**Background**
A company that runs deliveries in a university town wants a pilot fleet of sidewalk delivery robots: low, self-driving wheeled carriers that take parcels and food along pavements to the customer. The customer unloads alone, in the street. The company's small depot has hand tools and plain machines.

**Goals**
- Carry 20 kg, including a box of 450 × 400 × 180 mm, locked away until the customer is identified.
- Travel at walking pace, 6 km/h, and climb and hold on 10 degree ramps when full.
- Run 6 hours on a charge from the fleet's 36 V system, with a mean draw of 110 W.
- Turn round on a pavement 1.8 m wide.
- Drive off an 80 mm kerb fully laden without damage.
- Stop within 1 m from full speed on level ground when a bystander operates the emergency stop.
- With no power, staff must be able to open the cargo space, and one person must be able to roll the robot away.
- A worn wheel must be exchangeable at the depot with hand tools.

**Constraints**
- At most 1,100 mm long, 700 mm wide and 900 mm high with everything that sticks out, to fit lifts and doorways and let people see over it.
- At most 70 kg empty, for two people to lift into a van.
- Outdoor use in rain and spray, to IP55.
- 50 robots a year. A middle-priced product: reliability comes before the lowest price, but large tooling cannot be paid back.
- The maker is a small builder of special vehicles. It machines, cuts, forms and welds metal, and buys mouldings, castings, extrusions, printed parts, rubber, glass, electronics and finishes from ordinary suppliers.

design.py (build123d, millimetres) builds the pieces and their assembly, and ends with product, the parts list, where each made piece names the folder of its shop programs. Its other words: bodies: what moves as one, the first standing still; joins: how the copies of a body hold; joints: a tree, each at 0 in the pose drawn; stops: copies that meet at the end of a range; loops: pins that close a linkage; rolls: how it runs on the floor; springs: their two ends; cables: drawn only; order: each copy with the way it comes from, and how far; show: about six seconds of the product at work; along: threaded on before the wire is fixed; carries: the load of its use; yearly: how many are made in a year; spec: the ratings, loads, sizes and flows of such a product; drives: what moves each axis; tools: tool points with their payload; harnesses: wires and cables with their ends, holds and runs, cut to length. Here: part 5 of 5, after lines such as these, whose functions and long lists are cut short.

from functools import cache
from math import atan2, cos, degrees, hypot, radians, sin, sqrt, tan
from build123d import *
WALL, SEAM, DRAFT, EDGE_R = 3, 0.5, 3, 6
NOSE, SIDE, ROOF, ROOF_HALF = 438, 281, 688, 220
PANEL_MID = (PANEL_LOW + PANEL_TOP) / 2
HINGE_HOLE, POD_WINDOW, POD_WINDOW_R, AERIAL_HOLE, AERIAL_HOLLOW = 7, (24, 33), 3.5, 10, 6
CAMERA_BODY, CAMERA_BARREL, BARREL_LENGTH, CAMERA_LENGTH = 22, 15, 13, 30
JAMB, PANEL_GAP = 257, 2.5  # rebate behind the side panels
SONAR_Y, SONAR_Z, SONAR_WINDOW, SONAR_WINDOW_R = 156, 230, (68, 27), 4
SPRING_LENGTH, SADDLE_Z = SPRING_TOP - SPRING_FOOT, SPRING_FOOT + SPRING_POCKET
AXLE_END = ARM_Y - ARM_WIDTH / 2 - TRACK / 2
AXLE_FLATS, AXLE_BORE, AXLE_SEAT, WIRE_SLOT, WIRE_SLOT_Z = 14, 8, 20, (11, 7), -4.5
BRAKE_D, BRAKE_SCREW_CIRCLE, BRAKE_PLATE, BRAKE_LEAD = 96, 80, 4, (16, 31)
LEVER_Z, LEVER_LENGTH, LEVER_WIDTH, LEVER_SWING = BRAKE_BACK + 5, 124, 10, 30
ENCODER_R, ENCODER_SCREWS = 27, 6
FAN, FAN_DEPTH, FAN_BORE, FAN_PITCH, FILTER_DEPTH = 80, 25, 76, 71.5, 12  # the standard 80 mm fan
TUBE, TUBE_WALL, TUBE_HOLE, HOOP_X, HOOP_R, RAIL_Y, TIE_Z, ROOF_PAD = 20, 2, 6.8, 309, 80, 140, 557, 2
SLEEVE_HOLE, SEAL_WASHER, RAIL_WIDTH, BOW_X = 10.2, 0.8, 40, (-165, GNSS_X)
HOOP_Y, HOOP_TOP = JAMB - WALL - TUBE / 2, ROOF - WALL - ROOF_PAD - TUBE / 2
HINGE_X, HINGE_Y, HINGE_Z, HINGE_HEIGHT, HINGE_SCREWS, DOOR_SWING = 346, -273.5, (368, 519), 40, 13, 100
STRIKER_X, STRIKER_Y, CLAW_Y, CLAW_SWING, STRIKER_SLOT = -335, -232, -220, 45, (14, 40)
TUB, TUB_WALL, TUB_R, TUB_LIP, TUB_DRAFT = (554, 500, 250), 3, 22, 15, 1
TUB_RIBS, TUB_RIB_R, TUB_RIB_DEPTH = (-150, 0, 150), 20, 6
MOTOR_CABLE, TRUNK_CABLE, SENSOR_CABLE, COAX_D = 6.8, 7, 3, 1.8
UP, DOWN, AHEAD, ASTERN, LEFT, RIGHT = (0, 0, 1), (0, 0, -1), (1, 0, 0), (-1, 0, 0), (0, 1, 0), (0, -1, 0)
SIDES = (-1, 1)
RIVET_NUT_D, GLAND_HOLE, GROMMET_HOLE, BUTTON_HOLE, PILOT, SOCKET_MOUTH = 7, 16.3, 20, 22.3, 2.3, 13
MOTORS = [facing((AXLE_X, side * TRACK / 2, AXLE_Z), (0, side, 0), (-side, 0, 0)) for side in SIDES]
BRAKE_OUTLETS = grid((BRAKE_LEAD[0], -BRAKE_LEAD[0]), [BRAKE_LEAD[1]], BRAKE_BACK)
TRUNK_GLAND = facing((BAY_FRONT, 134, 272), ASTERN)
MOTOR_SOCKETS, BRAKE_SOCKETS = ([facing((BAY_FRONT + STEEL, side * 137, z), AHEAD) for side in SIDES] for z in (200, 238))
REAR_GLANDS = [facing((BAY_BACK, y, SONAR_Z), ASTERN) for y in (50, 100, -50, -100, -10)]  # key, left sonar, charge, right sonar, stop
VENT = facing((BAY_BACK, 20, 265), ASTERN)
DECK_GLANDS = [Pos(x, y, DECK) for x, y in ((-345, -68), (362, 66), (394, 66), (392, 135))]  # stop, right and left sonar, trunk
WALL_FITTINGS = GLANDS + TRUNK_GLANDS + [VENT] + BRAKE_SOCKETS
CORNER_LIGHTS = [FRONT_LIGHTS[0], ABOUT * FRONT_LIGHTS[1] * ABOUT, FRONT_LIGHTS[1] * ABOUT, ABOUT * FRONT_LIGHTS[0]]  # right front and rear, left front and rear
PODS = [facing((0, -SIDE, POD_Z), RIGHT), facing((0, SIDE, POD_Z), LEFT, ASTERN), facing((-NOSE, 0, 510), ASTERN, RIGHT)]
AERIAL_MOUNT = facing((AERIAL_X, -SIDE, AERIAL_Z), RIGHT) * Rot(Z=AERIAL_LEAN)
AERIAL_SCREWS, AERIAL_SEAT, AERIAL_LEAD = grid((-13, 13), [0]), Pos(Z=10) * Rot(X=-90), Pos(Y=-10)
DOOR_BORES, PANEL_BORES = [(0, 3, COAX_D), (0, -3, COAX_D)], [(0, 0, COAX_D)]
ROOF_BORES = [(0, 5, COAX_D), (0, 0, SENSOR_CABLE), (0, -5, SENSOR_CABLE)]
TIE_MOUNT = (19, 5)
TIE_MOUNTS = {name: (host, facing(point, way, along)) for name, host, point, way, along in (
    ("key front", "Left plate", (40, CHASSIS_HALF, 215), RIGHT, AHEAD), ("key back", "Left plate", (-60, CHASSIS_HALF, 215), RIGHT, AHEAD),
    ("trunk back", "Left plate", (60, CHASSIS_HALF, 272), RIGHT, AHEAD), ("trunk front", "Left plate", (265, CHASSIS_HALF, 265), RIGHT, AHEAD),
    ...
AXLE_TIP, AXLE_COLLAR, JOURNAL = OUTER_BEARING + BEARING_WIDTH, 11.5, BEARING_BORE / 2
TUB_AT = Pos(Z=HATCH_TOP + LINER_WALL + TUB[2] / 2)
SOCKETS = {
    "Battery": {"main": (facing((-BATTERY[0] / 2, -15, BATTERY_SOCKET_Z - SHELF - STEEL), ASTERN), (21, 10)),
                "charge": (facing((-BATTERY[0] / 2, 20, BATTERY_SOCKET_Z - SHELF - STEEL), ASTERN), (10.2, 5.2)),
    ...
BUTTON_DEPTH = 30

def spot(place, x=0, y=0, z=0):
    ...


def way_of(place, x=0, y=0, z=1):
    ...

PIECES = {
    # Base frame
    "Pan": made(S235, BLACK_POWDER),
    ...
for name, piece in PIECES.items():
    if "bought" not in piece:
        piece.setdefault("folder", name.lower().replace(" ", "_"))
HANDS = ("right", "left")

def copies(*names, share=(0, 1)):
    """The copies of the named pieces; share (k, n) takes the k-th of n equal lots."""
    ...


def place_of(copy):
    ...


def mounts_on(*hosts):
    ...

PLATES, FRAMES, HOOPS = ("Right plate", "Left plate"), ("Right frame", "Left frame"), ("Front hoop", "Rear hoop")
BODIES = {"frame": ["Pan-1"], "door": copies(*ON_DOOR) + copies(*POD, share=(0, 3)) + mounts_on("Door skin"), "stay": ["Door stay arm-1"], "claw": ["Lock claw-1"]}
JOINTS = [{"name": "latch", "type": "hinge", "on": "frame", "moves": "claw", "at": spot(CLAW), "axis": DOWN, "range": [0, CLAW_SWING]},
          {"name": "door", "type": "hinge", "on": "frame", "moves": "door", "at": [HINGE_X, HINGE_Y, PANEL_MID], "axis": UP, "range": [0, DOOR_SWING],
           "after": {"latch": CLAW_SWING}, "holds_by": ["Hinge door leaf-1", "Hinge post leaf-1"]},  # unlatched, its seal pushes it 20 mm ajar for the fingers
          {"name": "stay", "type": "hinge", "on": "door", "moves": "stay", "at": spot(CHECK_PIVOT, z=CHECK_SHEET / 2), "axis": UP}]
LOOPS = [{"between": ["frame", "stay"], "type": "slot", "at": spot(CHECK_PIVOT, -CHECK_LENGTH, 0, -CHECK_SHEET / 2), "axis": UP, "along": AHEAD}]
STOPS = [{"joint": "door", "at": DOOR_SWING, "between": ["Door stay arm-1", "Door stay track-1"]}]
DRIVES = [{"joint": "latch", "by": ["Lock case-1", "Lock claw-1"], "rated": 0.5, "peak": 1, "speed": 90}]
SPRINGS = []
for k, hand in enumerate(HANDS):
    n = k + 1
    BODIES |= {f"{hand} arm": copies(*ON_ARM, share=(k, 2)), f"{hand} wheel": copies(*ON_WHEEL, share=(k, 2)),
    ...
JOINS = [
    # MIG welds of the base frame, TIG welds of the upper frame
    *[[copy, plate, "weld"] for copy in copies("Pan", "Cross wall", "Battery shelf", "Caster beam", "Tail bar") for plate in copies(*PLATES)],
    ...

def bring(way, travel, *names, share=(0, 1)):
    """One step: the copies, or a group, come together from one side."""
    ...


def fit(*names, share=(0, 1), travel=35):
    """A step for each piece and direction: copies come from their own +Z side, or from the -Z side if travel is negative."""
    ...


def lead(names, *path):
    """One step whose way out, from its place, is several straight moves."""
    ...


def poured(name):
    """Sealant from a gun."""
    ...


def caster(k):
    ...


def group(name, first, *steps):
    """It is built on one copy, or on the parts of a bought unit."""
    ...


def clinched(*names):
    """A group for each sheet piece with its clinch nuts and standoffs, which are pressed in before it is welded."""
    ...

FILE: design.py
def drive_unit(k):
    """One side: the hub motor is built on its axle, then clamped into the arm. A guided press lowers the rotor against the pull of its magnets."""
    n, hand, share = k + 1, HANDS[k], (k, 2)
    out, inward = way_of(MOTORS[k]), way_of(MOTORS[k], z=-1)
    return (group(f"{hand} stator", f"Stator carrier-{n}", fit("Stator", share=share), fit("Encoder head", share=share, travel=-30), fit("Encoder screw", share=share))
            + group(f"{hand} cover", f"Hub cover-{n}", fit("Lip seal", share=share), bring(out, 30, "Bearing inner ring", "Bearing outer ring", share=(2 * k, 4)),
                    fit("Encoder ring", "Hub O-ring", share=share))
            + group(f"{hand} rotor", f"Hub shell-{n}", bring(inward, 60, "Bearing inner ring", "Bearing outer ring", share=(2 * k + 1, 4)),
                    fit("Magnet ring", "Tyre", share=share, travel=-60))
            + group(f"{hand} brake", copies("Brake body", "Brake disc", "Brake lever", share=share), fit("Brake seal", share=share))
            + group(f"{hand} motor", f"Axle-{n}", fit("Axle plug", share=share, travel=-15),
                    bring(way_of(MOTORS[k], 1, 0, 0), 15, f"Stator key-{n}"), bring(out, 60, f"@{hand} stator"), fit("Wave washer", share=share),
                    bring(inward, 90, f"@{hand} cover"), bring(out, 70, f"@{hand} rotor"), fit("Hub screw", share=share),
                    bring(inward, 70, f"@{hand} brake"), fit("Brake O-ring", "Brake plate", share=share, travel=-45), fit("Brake screw", share=share))
            + group(f"{hand} arm", f"Swing arm-{n}", fit("Arm bush", share=share))
            + group(f"{hand} seat", f"Spring seat-{n}", fit("Spring spigot", share=share, travel=-15))
            + fit("Buffer", share=share, travel=-15) + bring(out, 60, f"@{hand} arm") + fit("Arm shim", "Shaft washer", "Shaft screw", share=share)
            + lead([f"Suspension spring-{n}"], (0, 0, SPRING_LENGTH + 2), (0, 60 * SIDES[k], 0)) + lead([f"@{hand} seat"], (0, 0, 20), (0, 60 * SIDES[k], 0))
            + lead(copies("Seat screw", share=share), (0, 0, 30), (0, 60 * SIDES[k], 0))
            + bring(AHEAD, 200, f"@{hand} motor") + bring(AHEAD, 100, f"Axle cap-{n}") + fit("Cap screw", share=share))


def tie_mounts(*hosts):
    return fit(*mounts_on(*hosts), travel=60)


def sealing(name, places):
    """The seals or nuts of the fittings at these places."""
    return [f"{name}-{WALL_FITTINGS.index(place) + 1}" for place in places]


def skirt_blocks(way, share):
    return bring(way, 60, "Skirt block", share=share) + fit("Skirt insert", share=share, travel=15)


def sonars(k):
    return fit("Sonar holder", "Sonar", share=(k, 2), travel=-40)


def lamp(n):
    """Odd numbers are the front lights, even numbers the tail lights."""
    share, lens = (n - 1, len(CORNER_LIGHTS)), f"{'Corner' if n % 2 else 'Tail'} lens-{(n + 1) // 2}"
    return group(f"light {n}", f"Corner housing-{n}", fit(lens, f"Indicator lens-{n}"), fit("Corner board", share=share, travel=-20), fit("Corner screw", share=share))


def side_frame(k):
    share, lights = (k, 2), (2 * k + 1, 2 * k + 2)
    return (lamp(lights[0]) + lamp(lights[1])
            + group(f"{HANDS[k]} frame", f"{FRAMES[k]}-1", *[bring(way_of(CORNER_LIGHTS[n - 1], z=-1), 60, f"@light {n}") for n in lights], bring((0, -SIDES[k], 0), 30, "Seam gasket", share=share))
            + lead([f"@{HANDS[k]} frame"], (0, 0, 2), (0, 120 * SIDES[k], 0)) + fit("Frame sleeve", "Frame screw", share=share))


def through_door(names, *path, reach=2 * SIDE):
    """A step that is done through the open door."""
    return [{"put": names, "path": [*path, (0, -reach, 0)], "aside": dict.fromkeys(BODIES["door"] + BODIES["stay"], (0, -2 * SIDE, 0))}]


def pod(k):
    return bring(way_of(PODS[k]), 30, f"@pod {k + 1}") + fit("Pod screw", share=(k, 3))


ORDER = sum([
    clinched("Pan", "Tail bar", *PLATES, "Cross wall", "Battery shelf", "Spring bracket", "Skirt stay"),
    group("base frame", "@Pan-1", bring(UP, 230, "@Cross wall-1"), bring(RIGHT, 60, "@Right plate-1"), bring(LEFT, 60, "@Left plate-1"),
          bring(UP, 150, "Pivot cheek"), fit("Pivot boss", travel=-70), bring(UP, 150, "@Battery shelf-1"),
          bring(DOWN, 90, "Caster beam"), bring(way_of(place_of("Tail bar-1")), 35, "@Tail bar-1"),
          *[bring((0, side, 0), 60, f"@{copy}") for k, side in enumerate(SIDES) for copy in copies("Spring bracket", "Skirt stay", share=(k, 2))],
          *[bring((0, side, 0), 60, "Bracket gusset", share=(k, 2)) for k, side in enumerate(SIDES)], poured("Seam sealer"), fit("Chin pad", travel=15), tie_mounts(*PLATES)),
    [{"put": ["@base frame"]}],
    caster(0), caster(1),
    group("electronics", "Electronics tray-1", fit("Tray nut"), fit("Tray standoff", "Tray mount", travel=-20), fit("Tray screw", share=(0, 2)),
          fit("Motor controller", "Contactor", "Fuse block", "Converter", "Precharge resistor", "Charge guard", "Unit screw", "Power board", "Power board screw", travel=70)),
    lead(["@electronics"], (0, 0, 80), (10, 0, 0), (0, 0, 180)), fit("Tray screw", share=(1, 2)),
    bring(ASTERN, 260, *sealing("Gland seal", REAR_GLANDS + [VENT])), bring(ASTERN, 260, *copies("Gland")[:len(REAR_GLANDS)], "Vent"),
    lead(sealing("Gland nut", REAR_GLANDS + [VENT]), (25, 0, 0), (0, 0, 100)),
    *[lead(names, (-30, 0, 0), (0, 0, 120)) for names in (sealing("Gland seal", [TRUNK_GLAND]), ["Trunk gland-1"])],
    bring(AHEAD, 260, *sealing("Gland nut", [TRUNK_GLAND]), *sealing("Gland seal", BRAKE_SOCKETS), "Motor socket seal"), bring(AHEAD, 260, "Brake socket", "Motor socket"),
    lead(sealing("Gland nut", BRAKE_SOCKETS) + copies("Motor socket nut"), (-60, 0, 0), (0, 0, 120)),
    fit("Cross shaft", travel=400), drive_unit(0), drive_unit(1),
    bring(AHEAD, 260, "Battery gasket"), lead(["Battery-1"], (0, 0, 3), (3, 0, 0), (0, 0, 165)), fit("Battery screw", "Hatch gasket"),
    group("deck", "Deck-1", fit("Speaker nut", "Track nut", *sealing("Gland seal", DECK_GLANDS), *copies("Gland")[len(REAR_GLANDS):], "Trunk gland-2", *sealing("Gland nut", DECK_GLANDS)),
          fit("Air filter", "Fan", "Fan screw", "Filter screw", travel=40)),
    bring(UP, 60, "@deck"), fit("Lock washer", "Deck bolt"),
    group("right skirt", "Right skirt-1", skirt_blocks(LEFT, (0, 3)), fit("Corner plate", share=(0, 2))), bring(RIGHT, 120, "@right skirt"),
    group("left skirt", "Left skirt-1", skirt_blocks(RIGHT, (1, 3)), fit("Corner plate", share=(1, 2))), bring(LEFT, 120, "@left skirt"),
    fit("Skirt sleeve", "Skirt screw", travel=20), fit("Deck gasket"),
    group("upper frame", "Front hoop-1", bring(AHEAD, 40, "Sill tube-1", "Tie tube-1"), bring(UP, 40, "Roof rail"), fit("Stop bridge", "Roof bow"),
          bring(ASTERN, 40, "Rear hoop"), bring(ASTERN, 40, "Sill tube-2", "Tie tube-2"), fit("Rivet nut"), fit("Crush sleeve", travel=-25), tie_mounts(*HOOPS)),
    bring(UP, 60, "@upper frame"), fit("Sill bolt"), bring(LEFT, 540, "Liner end"), side_frame(0), bring(RIGHT, 40, "Door seal"), bring(LEFT, 540, "Lock gasket"),
    group("rear bulkhead", "Rear bulkhead-1", fit("Lock nut"), tie_mounts("Rear bulkhead")), lead(["@rear bulkhead"], (-6, 0, 0), (0, 0, 40), (-150, 0, 0)), fit("Bulkhead bolt", share=(1, 2)),
    lead(["Lock case-1", "Lock claw-1"], (0, 40, 0), (-130, 0, 0)), fit("Lock screw"),
    *[group(f"pod {n}", f"Camera pod-{n}", fit(f"Camera-{n}", travel=-40)) for n in (1, 2, 3)],
    group("aerial", "Aerial mount-1", fit("Whip aerial", travel=45)),
    group("door", "Door skin-1", pod(0), bring(RIGHT, 30, "@aerial"), fit("Aerial screw"), tie_mounts("Door skin"),
          bring(LEFT, 30, "Door tape"), bring(LEFT, 30, "Door stiffener"), bring(LEFT, 30, "Door rib"),
          *[bring(LEFT, 30, "Hinge door leaf", "Hinge post leaf", share=(k, 2)) for k in (0, 1)], bring(LEFT, 30, "Door stay bracket", "Door stay arm", "Door stay track"),
          fit("Striker", "Door screw"), bring(LEFT, 30, "Door liner")),
    [{"put": ["@door"], "path": [(0, 0, 1), (0, -80, 0)], "aside": {"Lock claw-1": (-8, 0, 0)}}],  # the striker pushes the sprung claw aside
    lead(copies("Hinge bolt"), (0, 60, 0), (200, 0, 0)), through_door(copies("Track screw"), (0, 0, 11), reach=SIDE),
    group("front bulkhead", "Front bulkhead-1", fit("Bulkhead nut"), fit("Bulkhead standoff", travel=-20), fit("Computer", "Router", "Computer screw", "Light board", "Light board screw"),
          tie_mounts("Front bulkhead")),
    lead(["@front bulkhead"], (6, 0, 0), (0, 0, 40), (150, 0, 0)), fit("Bulkhead bolt", share=(0, 2)), fit("Speaker", "Speaker screw"),
    group("lidar", "Lidar plate-1", fit("Lidar"), fit("IMU", travel=-20), fit("Lidar screw")),
    group("housing", "Sensor housing-1", fit("Camera-4", travel=-40), poured("Hood bead")), group("cap", "Sensor cap-1", fit("Hood insert", "Lidar O-ring")),
    group("roof", "Roof-1", fit("Roof stud", travel=-30), fit("GNSS aerial"), bring(UP, 80, "@housing"), bring(UP, 40, "@lidar"),
          bring(UP, 90, "@cap"), fit("Hood screw", "Roof grommet")),
    bring(UP, 150, "@roof"), fit("Roof washer", "Roof nut", "GNSS nut", "Stop seal", "Stop button", "Stop nut"),
    group("front skirt", "Front skirt-1", skirt_blocks(ASTERN, (4, 6)), sonars(0)), bring(AHEAD, 100, "@front skirt"),
    group("rear skirt", "Rear skirt-1", skirt_blocks(AHEAD, (5, 6)), sonars(1), fit("Socket seal-1", "Socket seal-2", "Key switch", "Charge socket", "Socket nut-1", "Socket nut-2")),
    bring(ASTERN, 100, "@rear skirt"), *[lead(copies("End skirt screw", share=(k, 4)), (0, 0, 20), (-80 * way, 0, 0)) for k, way in enumerate(SIDES)],
    fit("End skirt sleeve", travel=20), fit("End skirt screw", share=(1, 2), travel=20), side_frame(1), poured("Roof bead"),
    group("left panel", "Left panel-1", pod(1), fit("Panel block", "Panel insert")), bring(LEFT, 60, "@left panel"),
    *[lead([f"{name} grommet-1"], (0, -45 * side, 0), (130, 0, 0)) for name, side in zip(("Door", "Panel"), SIDES)],
    *[group(f"eye {n}", f"Eye ring-{n}", fit(f"Eye bezel-{n}", f"Eye lens-{n}")) for n in (1, 2)],
    group("face", "Face carrier-1", fit("Eye standoff", travel=-20), bring(ASTERN, 50, "@eye 1"), bring(ASTERN, 50, "@eye 2"),
          fit("Eye board", "Depth camera", travel=-30), fit("Eye screw", "Depth camera screw"), fit("Pillar", share=(0, 2), travel=-30),
          fit("Carrier screw", share=(0, 2)), bring(AHEAD, 50, "Panel tape-1", "Eye seal"), bring(AHEAD, 50, "Front strip"), fit("Seam strip-1", travel=2),
          bring(AHEAD, 50, "Face window"), fit("Seam strip-2")),
    bring(AHEAD, 160, "@face"),
    group("rear panel", "Rear panel-1", pod(2), fit("Seam strip-3", "Socket seal-3", "Override lock", "Socket nut-3")),
    group("tail", "Rear carrier-1", fit("Pillar", share=(1, 2), travel=-30), fit("Carrier screw", share=(1, 2)), bring(ASTERN, 30, "Panel tape-2"), bring(ASTERN, 50, "@rear panel")),
    bring(ASTERN, 160, "@tail"),
    # Face, tail and left panel are bolted from inside the bay, so the locked door guards them.
    *[through_door([bolt], way_of(place_of(bolt), z=70), (0, 0, PANEL_MID - place_of(bolt).position.Z)) for bolt in copies("Pillar bolt")],
    through_door(copies("Panel sleeve")), through_door(copies("Panel screw")),
    through_door(["Hatch-1"], (0, 0, 35), (-46, 0, 0)), through_door(copies("Hatch screw"), (0, 0, 80)),
    through_door(["Liner floor-1"], (0, 0, 50)), through_door(["Cargo tub-1"], (0, 0, 8)),
    fit("Wheel cover", "Reflector"),
], [])


# ================================================================ Wiring
# 36 V, 14 A: battery > 25 A fuse > contactors 1 and 2 in series > both motor controllers, all in AWG10.
#   Contactor 2 closes first, and the resistor across contactor 1 charges the controllers. The power board reads both mirror contacts.
#   Each controller feeds its motor and reads its encoder through one screened cable, which unplugs at the cross wall.
# 36 V, 3 A: battery > 5 A fuse > key switch > converter.
# 42 V, 5 A: charge socket > ideal diode > 7.5 A fuse > the battery's charge port. The socket is dead without a charger.
#   The charger's plug bridges the socket's two pilot contacts, which the power board reads.
# 12 V, 8 A at most: converter > power board, and from there
#   4 A fuse > stop button, 2.6 A. Each of its two contacts feeds one contactor coil, one brake and one torque-off input of both controllers.
#     Each coil discharges into a 24 V clamp, so that the brakes close in about 40 ms.
#   7.5 A fuse > trunk, 4.6 A > light board > 5 A fuse > computer; 3 A fuse > router, fan and latch; 2 A fuse > lamps.
#     A MOSFET switches the return of each group of lamps, and that of the latch's motor, 0.5 A.
# 5 V and 3.3 V are made on each board, for its controller and two sonars. Cameras, lidar, IMU and speaker hang on the computer.
# One CAN bus joins computer, light board, power board, motor controllers and battery; computer and power board terminate it.
#   The battery reports its voltage, current, charge and temperature, and warns before it cuts off.
# The drives stay off while a charger is plugged in, the latch reports an open door or hook, or a hand release has opened a brake's circuit.

# Free length of each stretch, in the order of the runs.
CUT_LIST = {
    "Battery": [135, 135], "Drive feed": [99], "Contactor link": [79], "Precharge in": [55], "Precharge out": [55], "12 V": [75],
    "Right motor": [46, 32, 30, 62, 320], "Right drive": [45, 100, 90], "Right supply": [95, 130], "Right brake": [290],
    "Right brake feed": [160, 105, 110], "Coil 1": [225], "Right CAN": [80], "Left motor": [46, 32, 30, 62, 320], "Left drive": [45, 100, 90],
    "Left supply": [165, 130], "Left brake": [290], "Left brake feed": [350, 85, 110], "Coil 2": [165], "Left CAN": [170],
    "Key": [75, 80, 155, 105, 105, 145, 55, 255], "Charge": [250, 55, 145, 95, 155, 170], "Charge link": [205],
    "Battery data": [160, 62, 200], "Rear left sonar": [205, 255],
    "Rear right sonar": [155, 255], "Front right sonar": [170, 275], "Front left sonar": [195, 135], "Trunk": [275, 101, 115, 160, 103],
    "Computer": [90], "Router": [310], "Network": [120], "Fan": [160], "Speaker": [190],
    "Tail": [105, 99, 90, 205, 145, 145, 145, 205, 170, 130, 115, 145, 240], "Stop": [155, 205, 130, 83, 300, 125, 190], "GNSS": [205, 140, 65],
    "Nose camera": [190, 85, 120, 49], "Lidar": [57, 85, 120, 59], "IMU": [65, 85, 120, 59], "Door camera": [90, 140, 115, 125, 90, 125],
    "LTE aerial": [130, 160, 165, 160, 125, 90, 48], "Left camera": [100, 115, 120, 75, 165, 85], "Right corner": [145, 200, 170],
    "Left corner": [80], "Right eye": [350], "Left eye": [135], "Depth camera": [125], "Rear camera": [250, 110, 145, 145, 145, 110, 155, 49],
}


def plug(copy, socket, kind, **more):
    mouth = place_of(copy) * SOCKETS[copy.rpartition("-")[0]][socket][0]
    return {"on": copy, "by": kind, "at": spot(mouth), "out": way_of(mouth), "row": way_of(mouth, 1, 0, 0), **more}


def lug(copy, stud, out, layer=0):
    """A ring terminal; the second on a stud lies on the first."""
    end = plug(copy, stud, "ring M5", out=out, row=UP)
    return end | {"at": spot(Pos(end["at"]), z=1.2 * layer)}


def pigtail(copy, at, out=DOWN):
    """The wires that a unit comes with, in its own coordinates."""
    return {"on": copy, "by": "lead", "at": spot(place_of(copy), *at), "out": way_of(place_of(copy), *out)}


def header(board, ref, **more):
    return {"board": board, "ref": ref, "keyed": "label", **more}


def gland(copy):
    return {"by": copy, "at": spot(place_of(copy), z=12), "along": way_of(place_of(copy))}


def grommet(copy, bore):
    return {"by": copy, "at": spot(place_of(copy), *bore[:2], -WALL / 2), "along": way_of(place_of(copy)), "after": copy}


def tie(name, across=0, bundle=7):
    place = TIE_MOUNTS[name][1]
    return {"tie": f"Tie mount-{list(TIE_MOUNTS).index(name) + 1}", "at": spot(place, 0, across, TIE_MOUNT[1] + bundle / 2), "along": way_of(place, 1, 0, 0)}


def rail_ties(y, z, *xs):
    return [{"tie": f"Roof rail-{1 + (y > 0)}", "at": [x, y, z], "along": AHEAD} for x in xs]


def tape(copy, x, z):
    return {"by": "tape", "on": copy, "at": [x, (SIDE - WALL - 1.6) * (1 if "Left" in copy else -1), z], "along": AHEAD}


def pin_to_pin(a, b, size, nets, colours, amps, first=1):
    """From pin 1 of a, and from the first pin of b."""
    return [[net, f"{a}.{k + 1}", f"{b}.{k + first}", f"{size} {colour}", amps] for k, (net, colour) in enumerate(zip(nets.split(), colours.split()))]


def cable(kind, d, nets="", amps=0.1, colours="red black yellow green white", ends=("a", "b"), first=1, pins=()):
    """Pin to pin, likewise, or to the pins given. The supply's current flows in the cores whose nets are no signals."""
    cores = [[net, str(k + 1), str(pins[k] if pins else k + first), colour, 0.05 if net in SIGNALS else amps] for k, (net, colour) in enumerate(zip(nets.split(), colours.split()))]
    return {"kind": kind, "d": d, "from": ends[0], "to": ends[1]} | ({"cores": cores} if cores else {"amps": amps})


def cores_of(wires, thin):
    """The cores of a hybrid cable that goes on from these wires; those under 1 A have the thin section."""
    return [[net, to[2:], to[2:], size.split()[-1] + f" {thin} mm2" * (amps < 1), amps] for net, _, to, size, amps in wires]


def harness(name, after, ends, *runs, wires=(), cables=(), **dressing):
    """A run lists named ends and breakouts, ties and glands, and the points that it is led along."""
    holds, lengths, laid = {key: end for key, end in ends.items() if "along" in end and end.get("by") != "strip"}, iter(CUT_LIST[name]), []
    for run in runs:
        via = []
        for stop in run:
            if isinstance(stop, dict):
                holds[f"hold{len(holds) + 1}"] = stop
                stop = f"hold{len(holds)}"
            via += [stop, next(lengths)] if isinstance(stop, str) and stop != run[-1] else [stop]
        laid.append({"via": via, **dressing})
    return {"name": name, "after": after, "ends": {key: end for key, end in ends.items() if key not in holds}, "holds": holds, "runs": laid, "wires": wires, "cables": cables}


def breakout(at, along):
    return {"at": at, "along": along}


def sonar_cable(name, after, socket, copy, through, echo):
    """It is plugged to the sonar as the skirt goes on."""
    ends = {"a": header(*socket, **THREADED), "b": pigtail(copy, (0, 0, -20)) | {"by": "M8 3"}}
    return harness(name, after, ends, ["a", gland(through), "b"], cables=[cable("3x0.25 cable", 4.8, f"+5V GND {echo}", 0.03, pins=M8_PINS)])


def camera(n):
    return pigtail(f"Camera-{n}", (0, 5, -CAMERA_LENGTH))


def door_coax(name, unit, socket, side, *tapes, lead_along=()):
    """Taped inside the door, it leaves under the liner and loops past the hinges. Its plug is crimped on last."""
    run = ["a", *lead_along, *[tape("Door skin-1", *at) for at in tapes], tie("door leaf", side), (300, WALL + 4 - SIDE, 420 - 2 * side), (334 + 2 * side, -JAMB - 10, 440),
           grommet("Door grommet-1", DOOR_BORES[side < 0]), tie("door", -side) | IN_NOSE, "b"]
    return harness(name, "Door stiffener-1", {"a": unit, "b": plug(*socket, "SMA", **THREADED, **IN_NOSE)}, run, cables=[COAX])


def hood_cable(name, unit, socket, bore, ties, across, lead_along, wire):
    """Laid in the open hood, and led down to the computer once the roof is on."""
    run = ["a", *lead_along, grommet("Roof grommet-1", bore), tie(ties, across) | ROOF_ON, tie(f"{ties} low", across) | ROOF_ON, "b"]
    return harness(name, "@lidar", {"a": unit, "b": plug("Computer-1", *socket, **ROOF_ON)}, run, cables=[wire])


def drive_harnesses(k):
    n, hand, side, motor, channel = k + 1, HANDS[k].title(), SIDES[k], MOTORS[k], "AB"[k]
    controller, motor_socket, brake_socket = f"Motor controller-{n}", f"Motor socket-{n}", f"Brake socket-{n}"
    phases, encoder, brake = ("U V W", "yellow green blue"), ("+5V GND A B", "red black white grey"), f"STOP_{channel} BRAKE_{channel}"
    ends = {"stator": pigtail(f"Stator-{n}", (0, 50.8, -16), RIGHT), "head": pigtail(f"Encoder head-{n}", (-ENCODER_R, 10, -4), LEFT),
            "slot": {"by": "glue", "on": f"Axle-{n}", "at": spot(motor, 0, AXLE_COLLAR + 1, WIRE_SLOT_Z + 1.5), "along": UP},  # the whole slot is potted
            "a": {"on": f"Axle-{n}", "by": "strip", "at": spot(motor, z=-25), "along": way_of(motor)},
            "b": pigtail(motor_socket, (0, 0, SOCKET_MOUTH), UP) | {"by": "M17", **THREADED, **IN_BAY}}
    wires = pin_to_pin("stator", "a", "AWG18 PTFE", *phases, 7) + pin_to_pin("head", "a", "AWG28 PTFE", *encoder, 0.05, first=ENCODER_PIN)
    hybrid = cable("7x0.75 screened robot cable, its four encoder cores 0.14 in screened pairs", MOTOR_CABLE) | {"cores": cores_of(wires, 0.14)}
    return [harness(f"{hand} motor", f"@{HANDS[k]} stator", ends, ["stator", spot(motor, 0, 40, -16), spot(motor, 0, 32, -6), "slot"], ["head", "slot"], ["slot", spot(motor, z=-15), "a"],
                    ["a", {"by": f"Axle plug-{n}", "at": spot(motor, z=AXLE_END + 4), "along": LEFT}, (345, side * 75, 115), (355, side * 65, 170), (300, side * 125, 200), "b"],
                    wires=wires, cables=[hybrid]),
            harness(f"{hand} drive", "Battery screw-1", {"a": pigtail(motor_socket, (0, 0, -9)), "fork": breakout((120, side * 132, 200), AHEAD),
                                                         "phases": plug(controller, "phases", "pluggable 5.08 3"), "b": plug(controller, "encoder", "JST XH 4")},
                    ["a", "fork"], ["fork", "phases"], ["fork", "b"], wires=pin_to_pin("phases", "a", "AWG18 PTFE", *phases, 7),
                    cables=[cable("4x0.14 screened twisted pair cable", 4.4, encoder[0], 0.05, encoder[1], ends=("b", "a"), first=ENCODER_PIN)]),
            harness(f"{hand} supply", "Battery screw-1", {"a": plug(controller, "supply", "XT90"), "plus": lug("Contactor-2", "out", (RIGHT, ASTERN)[k], k),
                                                          "minus": lug("Fuse block-1", "drive minus", (-0.87, side * 0.5, 0), k)}, ["a", "plus"], ["a", "minus"],
                    wires=[["BAT-", "a.1", "minus.1", "AWG10 silicone black", 7], ["DRIVE+", "a.2", "plus.1", "AWG10 silicone red", 7]]),
            harness(f"{hand} brake", "Battery screw-1", {"a": pigtail(f"Brake body-{n}", spot(BRAKE_OUTLETS[k], z=-BRAKE_PLATE)),
                                                         "b": pigtail(brake_socket, (0, 0, SOCKET_MOUTH), UP) | {"by": "M12 4", **THREADED}},
                    ["a", (348, side * 110, 150), (340, side * 100, 205), (280, side * 130, 238), "b"], cables=[cable("2x0.34 robot cable", 4.8, brake, 0.85)]),
            harness(f"{hand} brake feed", "Battery screw-1", {"a": header(POWER, f"J{n + 10}"), "b": pigtail(brake_socket, (0, 0, -9))},
                    ["a", tie(f"{HANDS[k]} brake back"), tie(f"{HANDS[k]} brake"), "b"], wires=pin_to_pin("a", "b", "AWG22", brake, "red black", 0.85), cover="twisted"),
            harness(f"Coil {n}", "Battery screw-1", {"a": header(POWER, f"J{n + 5}"), "b": pigtail(f"Contactor-{n}", (14 * side, 26 * side, 30), (0, side, 0))},
                    ["a", (-50, -75 + 20 * k, 165), "b"], cover="twisted",
                    wires=pin_to_pin("a", "b", "AWG22", f"STOP_{channel} COIL_{channel} MIRROR_{channel} GND", "red black white grey", 0.35)),
            harness(f"{hand} CAN", "Battery screw-1", {"a": header(POWER, f"J{n + 2}"), "b": plug(controller, "can", "JST XH 5")}, ["a", "b"],
                    wires=pin_to_pin("a", "b", "AWG22", "CANH CANL GND STO_A STO_B", "yellow green black red orange", 0.05), cover="twisted")]


POWER, LIGHT, THREADED = "Power board-1", "Light board-1", {"fitted_in_place": True}
IN_BAY, IN_NOSE, ROOF_ON = {"after": "Battery screw-1"}, {"after": "@front bulkhead"}, {"after": "@roof"}
SIGNALS = ("CANH", "CANL", "SHUT", "LOCKED")
ENCODER_PIN = 4  # both sides of a motor socket: 1 U, 2 V, 3 W, 4 +5V, 5 GND, 6 A, 7 B
M8_PINS = (1, 3, 4)  # IEC 61076-2-104, three poles: supply, 0 V, signal
COAX, CAN_BUS, TAIL = cable("coax", COAX_D), "+12V GND CANH CANL", (0, 0, -BUTTON_DEPTH)
RAIL_EDGE, UNDER_RAIL = RAIL_Y + RAIL_WIDTH / 2, HOOP_TOP - TUBE / 2 - 3
SEALED_PLUG = {"by": "Superseal 2"}
CHARGE_WIRES = pin_to_pin("guard", "b", "0.75 mm2", "CHARGER+ CHARGER-", "red black", 5) + pin_to_pin("pilot", "b", "AWG24", "PILOT GND", "white grey", 0.01, first=3)

HARNESSES = [
    harness("Battery", "Battery screw-1", {"a": plug("Battery-1", "main", "XT90"), "plus": lug("Fuse block-1", "in", AHEAD), "minus": lug("Fuse block-1", "minus", AHEAD)},
            ["a", "plus"], ["a", "minus"],
            wires=[["BAT-", "a.1", "minus.1", "AWG10 silicone black", 17], ["BAT+", "a.2", "plus.1", "AWG10 silicone red", 17]]),
    harness("Drive feed", "Battery screw-1", {"a": lug("Fuse block-1", "drives", RIGHT), "b": lug("Contactor-1", "in", RIGHT)}, ["a", "b"],
            wires=pin_to_pin("a", "b", "AWG10 silicone", "FUSED", "red", 14)),
    harness("Contactor link", "Battery screw-1", {"a": lug("Contactor-1", "out", LEFT), "b": lug("Contactor-2", "in", LEFT)}, ["a", "b"],
            wires=pin_to_pin("a", "b", "AWG10 silicone", "LINK", "red", 14)),
    *[harness(f"Precharge {stud}", "Battery screw-1", {"a": pigtail("Precharge resistor-1", (0, 6 * side, 14), UP), "b": lug("Contactor-1", stud, AHEAD, 1)}, ["a", "b"],
              wires=pin_to_pin("a", "b", "AWG18 PTFE", net, "red", 0.1)) for stud, net, side in (("in", "FUSED", -1), ("out", "LINK", 1))],
    harness("12 V", "Battery screw-1", {"a": plug("Converter-1", "out", "XT30"), "b": header(POWER, "J1")}, ["a", "b"],
            wires=pin_to_pin("a", "b", "AWG16 silicone", "GND VIN", "black red", 8)),
    *drive_harnesses(0), *drive_harnesses(1),
    harness("Key", "Battery screw-1",
            {"fuse": lug("Fuse block-1", "logic", LEFT), "minus": lug("Fuse block-1", "logic minus", LEFT), "in": plug("Converter-1", "in", "pluggable 5.08 2"),
             "a": {"by": "strip", "at": (-150, 55, SONAR_Z), "along": AHEAD}, "b": pigtail("Key switch-1", TAIL) | SEALED_PLUG | THREADED,
             "y1": breakout((105, 48, 190), UP), "y2": tie("key back")},
            ["fuse", "y1"], ["minus", "y1"], ["y1", (85, 100, 235), tie("key front"), "y2"], ["y2", "in"], ["y2", "a"], ["a", gland("Gland-1"), "b"],
            wires=[["LOGIC", "fuse.1", "a.1", "0.75 mm2 red", 3], ["KEYED", "a.2", "in.1", "0.75 mm2 orange", 3], ["BAT-", "minus.1", "in.2", "0.75 mm2 black", 3]],
            cables=[cable("2x0.75 cable", 5.6, "LOGIC KEYED", 3, "red orange")]),
    harness("Charge", "Battery screw-1",
            {"a": pigtail("Charge socket-1", TAIL) | {"by": "Deutsch 4"} | THREADED, "b": {"by": "strip", "at": (-150, -55, SONAR_Z), "along": AHEAD}, "y": tie("charge back"),
             "guard": plug("Charge guard-1", "in", "pluggable 5.08 2"), "pilot": header(POWER, "J14")},
            ["a", gland("Gland-3"), "b"], ["b", "y"], ["y", tie("charge front"), "guard"], ["y", "pilot"],
            wires=CHARGE_WIRES, cables=[cable("4x0.75 cable, its two pilot cores 0.34", 5.6) | {"cores": cores_of(CHARGE_WIRES, 0.34)}]),
    harness("Battery data", "Battery screw-1", {"a": plug("Battery-1", "data", "JST XH 3"), "b": header(POWER, "J13")}, ["a", tie("BMS front"), tie("BMS back"), "b"],
            wires=pin_to_pin("a", "b", "AWG24", "CANH CANL GND", "yellow green black", 0.05), cover="twisted"),
    harness("Charge link", "Battery screw-1", {"a": plug("Charge guard-1", "out", "XT30"), "b": plug("Battery-1", "charge", "XT30")}, ["a", (100, -20, 225), "b"],
            wires=pin_to_pin("a", "b", "AWG18 silicone", "CHARGE- CHARGE+", "black red", 5), cover="twisted"),
    sonar_cable("Rear left sonar", "Battery screw-1", (POWER, "J9"), "Sonar-3", "Gland-2", "SONAR2"),
    sonar_cable("Rear right sonar", "Battery screw-1", (POWER, "J8"), "Sonar-4", "Gland-4", "SONAR1"),
    sonar_cable("Front right sonar", "@front bulkhead", (LIGHT, "J9"), "Sonar-1", "Gland-7", "SONAR1"),
    sonar_cable("Front left sonar", "@front bulkhead", (LIGHT, "J14"), "Sonar-2", "Gland-8", "SONAR2"),
    harness("Trunk", "Battery screw-1", {"a": header(POWER, "J2"), "b": header(LIGHT, "J1", **THREADED, **IN_NOSE)},
            ["a", tie("trunk back"), gland("Trunk gland-1"), tie("trunk front"), gland("Trunk gland-2") | IN_NOSE, "b"],
            cables=[cable("4x1.0 twisted pair cable", TRUNK_CABLE, CAN_BUS, 4.6)]),
    harness("Computer", "@front bulkhead", {"a": header(LIGHT, "J2"), "b": plug("Computer-1", "supply", "Micro-Fit 2x2")}, ["a", "b"],
            wires=pin_to_pin("a", "b", "AWG20", "VPC GND CANH CANL", "red black yellow green", 3), cover="twisted"),
    harness("Router", "@front bulkhead", {"a": header(LIGHT, "J3"), "b": plug("Router-1", "supply", "Micro-Fit 2x1")}, ["a", (392, 50, 420), (392, -80, 420), "b"],
            wires=pin_to_pin("a", "b", "AWG22", "VAUX GND", "red black", 0.5), cover="twisted"),
    harness("Network", "@front bulkhead", {"a": plug("Computer-1", "lan", "RJ45"), "b": plug("Router-1", "lan", "RJ45")}, ["a", "b"], cables=[cable("Cat6 slim", 3.8)]),
    harness("Fan", "@front bulkhead", {"a": header(LIGHT, "J13"), "b": pigtail("Fan-1", (0, FAN / 2, FAN_DEPTH - 3), LEFT)}, ["a", "b"],
            wires=pin_to_pin("a", "b", "AWG24", "VAUX GND", "red black", 0.2), cover="twisted"),
    harness("Speaker", "Speaker screw-1", {"a": plug("Computer-1", "speaker", "JST PH 2"), "b": pigtail("Speaker-1", (0, 0, 24), UP)}, ["a", "b"],
            wires=pin_to_pin("a", "b", "AWG26", "SPK+ SPK-", "red black", 0.6), cover="twisted"),
    harness("Tail", "@front bulkhead",
            {"a": header(LIGHT, "J8"), "b": pigtail("Lock case-1", (STRIKER_X, -170, PANEL_MID), LEFT), "c": header(LIGHT, "J11"), "d": header("Corner board-2", "J1"),
             "e": header(LIGHT, "J12"), "f": header("Corner board-4", "J1", after="@left frame"), "y1": tie("latch front", bundle=10), "y2": tie("latch left", bundle=10), "y3": tie("latch right", bundle=9)},
            ["a", "y1"], ["c", "y1"], ["e", "y1"], ["y1", (310, 168, 640), *rail_ties(RAIL_EDGE + 5, HOOP_TOP - 4, 210, 70, -70, -210), (-315, 160, 635), "y2"],
            ["y2", "f"], ["y2", tie("latch middle", bundle=9), "y3"], ["y3", "b"], ["y3", "d"],
            cables=[cable("5x0.25 cable", 5.2, "VAUX GND UNLOCK SHUT LOCKED", 0.5),
                    *[cable("3x0.22 cable", 4, f"VLAMP>+12V TAIL>GLOW TURN_{hand}>TURN", 0.2, ends=ends) for hand, ends in (("R", "cd"), ("L", "ef"))]]),
    harness("Stop", "Stop nut-1", {"a": header(POWER, "J5", **THREADED), "b": pigtail("Stop button-1", TAIL)},
            ["a", gland("Gland-5"), gland("Gland-6"), tie("stop low"), tie("stop"), (-345, -10, 545), (-305, -80, 640),
             *rail_ties(12 - RAIL_Y, UNDER_RAIL, -220, -100), (-40, -30, 632), "b"],
            cables=[cable("4x0.34 cable", 5.2, "VAUX STOP_A VAUX STOP_B", 1.2)]),
    harness("GNSS", "GNSS nut-1", {"a": pigtail("GNSS aerial-1", (0, 0, -14)), "b": plug("Router-1", "gnss", "SMA")}, ["a", tie("GNSS"), tie("GNSS low"), "b"], cables=[COAX]),
    hood_cable("Nose camera", camera(4), ("nose", "SMA"), ROOF_BORES[0], "nose", 0, [(345, -26, 694), (270, -24, 700)], COAX),
    hood_cable("Lidar", pigtail("Lidar-1", (-22.5, 0, 7), ASTERN), ("lidar", "JST GH 4"), ROOF_BORES[1], "lidar", 1.6, [],
               cable("4x0.08 cable", SENSOR_CABLE, "+5V GND TX RX", 0.4)),
    hood_cable("IMU", pigtail("IMU-1", (-12, 5, -4), ASTERN), ("imu", "JST GH 5"), ROOF_BORES[2], "lidar", -1.6, [],
               cable("5x0.08 cable", SENSOR_CABLE, "+5V GND IMU_TX IMU_RX SYNC")),
    door_coax("Door camera", camera(1), ("Computer-1", "right"), -1, (75, 560), (165, 470)),
    door_coax("LTE aerial", pigtail("Whip aerial-1", (0, 0, AERIAL_HOLLOW)), ("Router-1", "lte"), 1, (-180, 520), (-40, 470), (110, 430),
              lead_along=[spot(AERIAL_MOUNT * AERIAL_LEAD, 0, -2, -1)]),
    harness("Left camera", "Panel insert-1", {"a": camera(2), "b": plug("Computer-1", "left", "SMA", after="@left panel")},
            ["a", tape("Left panel-1", 80, 550), tape("Left panel-1", 180, 510), tape("Left panel-1", 280, PANEL_MID),
             grommet("Panel grommet-1", PANEL_BORES[0]), tie("left camera") | {"after": "@left panel"}, "b"], cables=[COAX]),
    harness("Right corner", "@front bulkhead", {"a": header(LIGHT, "J6"), "b": header("Corner board-1", "J1")}, ["a", tie("corner left"), tie("corner right"), "b"],
            wires=pin_to_pin("a", "b", "AWG24", "VLAMP>+12V GLOW TURN_R>TURN", "red blue yellow", 0.2), cover="braid"),
    harness("Left corner", "@left frame", {"a": header(LIGHT, "J7"), "b": header("Corner board-3", "J1")}, ["a", "b"],
            wires=pin_to_pin("a", "b", "AWG24", "VLAMP>+12V GLOW TURN_L>TURN", "red blue yellow", 0.2)),
    *[harness(f"{hand.title()} eye", "@front skirt", {"a": header(LIGHT, f"J{k + 4}"), "b": header(f"Eye board-{k + 1}", "J1")}, ["a", "b"],
              wires=pin_to_pin("a", "b", "AWG24", "VLAMP>+12V RING BEAM", "red blue white", 0.3), cover="twisted") for k, hand in enumerate(HANDS)],
    harness("Depth camera", "@front skirt", {"a": plug("Computer-1", "depth", "USB-C"), "b": pigtail("Depth camera-1", (-60, 0, -14), ASTERN) | {"by": "USB-C"}},
            ["a", "b"], cables=[cable("USB cable", 3.5, amps=0.6)]),
    harness("Rear camera", "@roof", {"a": camera(3) | {"by": "SMA"}, "b": plug("Computer-1", "rear", "SMA")},
            ["a", tie("rear camera"), (-260, -162, 656), *rail_ties(-RAIL_EDGE - 3, HOOP_TOP - 4, -210, -70, 70, 210),
             (260, -162, 656), tie("rear camera front"), tie("rear camera low"), "b"], cables=[COAX]),
]

# With a flat battery, the key in the rear panel opens the latch through this cable.
BOWDEN = {"d": 4, "finish": "black plastic", "through": [["frame", spot(place_of("Override lock-1"), *TAIL), AHEAD], ["frame", [STRIKER_X - 20, -170, PANEL_MID], RIGHT]]}

product = {
    "name": "Sidewalk delivery robot",
    "yearly": 50,
    "pieces": PIECES,
    "bodies": BODIES,
    "joins": JOINS,
    "joints": JOINTS,
    "loops": LOOPS,
    "stops": STOPS,
    "springs": SPRINGS,
    "drives": DRIVES,
    "rolls": {"along": AHEAD, "wheels": [[f"{hand} {joint}", f"{tyre}-{k + 1}"] for joint, tyre in (("wheel", "Tyre"), ("caster", "Caster wheel")) for k, hand in enumerate(HANDS)]},
    "tools": [{"on": "Cargo tub-1", "at": spot(TUB_AT, z=TUB_WALL + TUB_RIB_DEPTH - TUB[2] / 2), "payload_kg": 20}],
    "carries": [{"on": ["Hatch-1"], "newtons": 200}],
    "harnesses": HARNESSES,
    "cables": [BOWDEN],
    "order": ORDER,
    "show": [{"move": {"roll": 500}, "seconds": 1.4},
             {"move": {"roll": 600, "right suspension": 8, "left suspension": 8}, "seconds": 0.3},
             {"move": {"roll": 700, "right suspension": 0, "left suspension": 0}, "seconds": 0.3},
             {"move": {"right swivel": 80, "left swivel": 100}, "seconds": 0.6},
             {"light": True, "seconds": 0.3},
             {"move": {"latch": CLAW_SWING}, "seconds": 0.5},
             {"move": {"door": DOOR_SWING}, "seconds": 1.2},
             {"move": {"door": 0}, "seconds": 1},
             {"move": {"latch": 0, "right swivel": 0, "left swivel": 0}, "seconds": 0.5},
             {"move": {"right release": LEVER_SWING, "left release": LEVER_SWING}, "seconds": 0.3},
             {"move": {"right release": 0, "left release": 0}, "seconds": 0.3}],
    "spec": {"grams": 55000, "volts": 36, "watts": 110, "run_hours": 6, "ip": 55, "use": "vehicle, outdoor"},
}
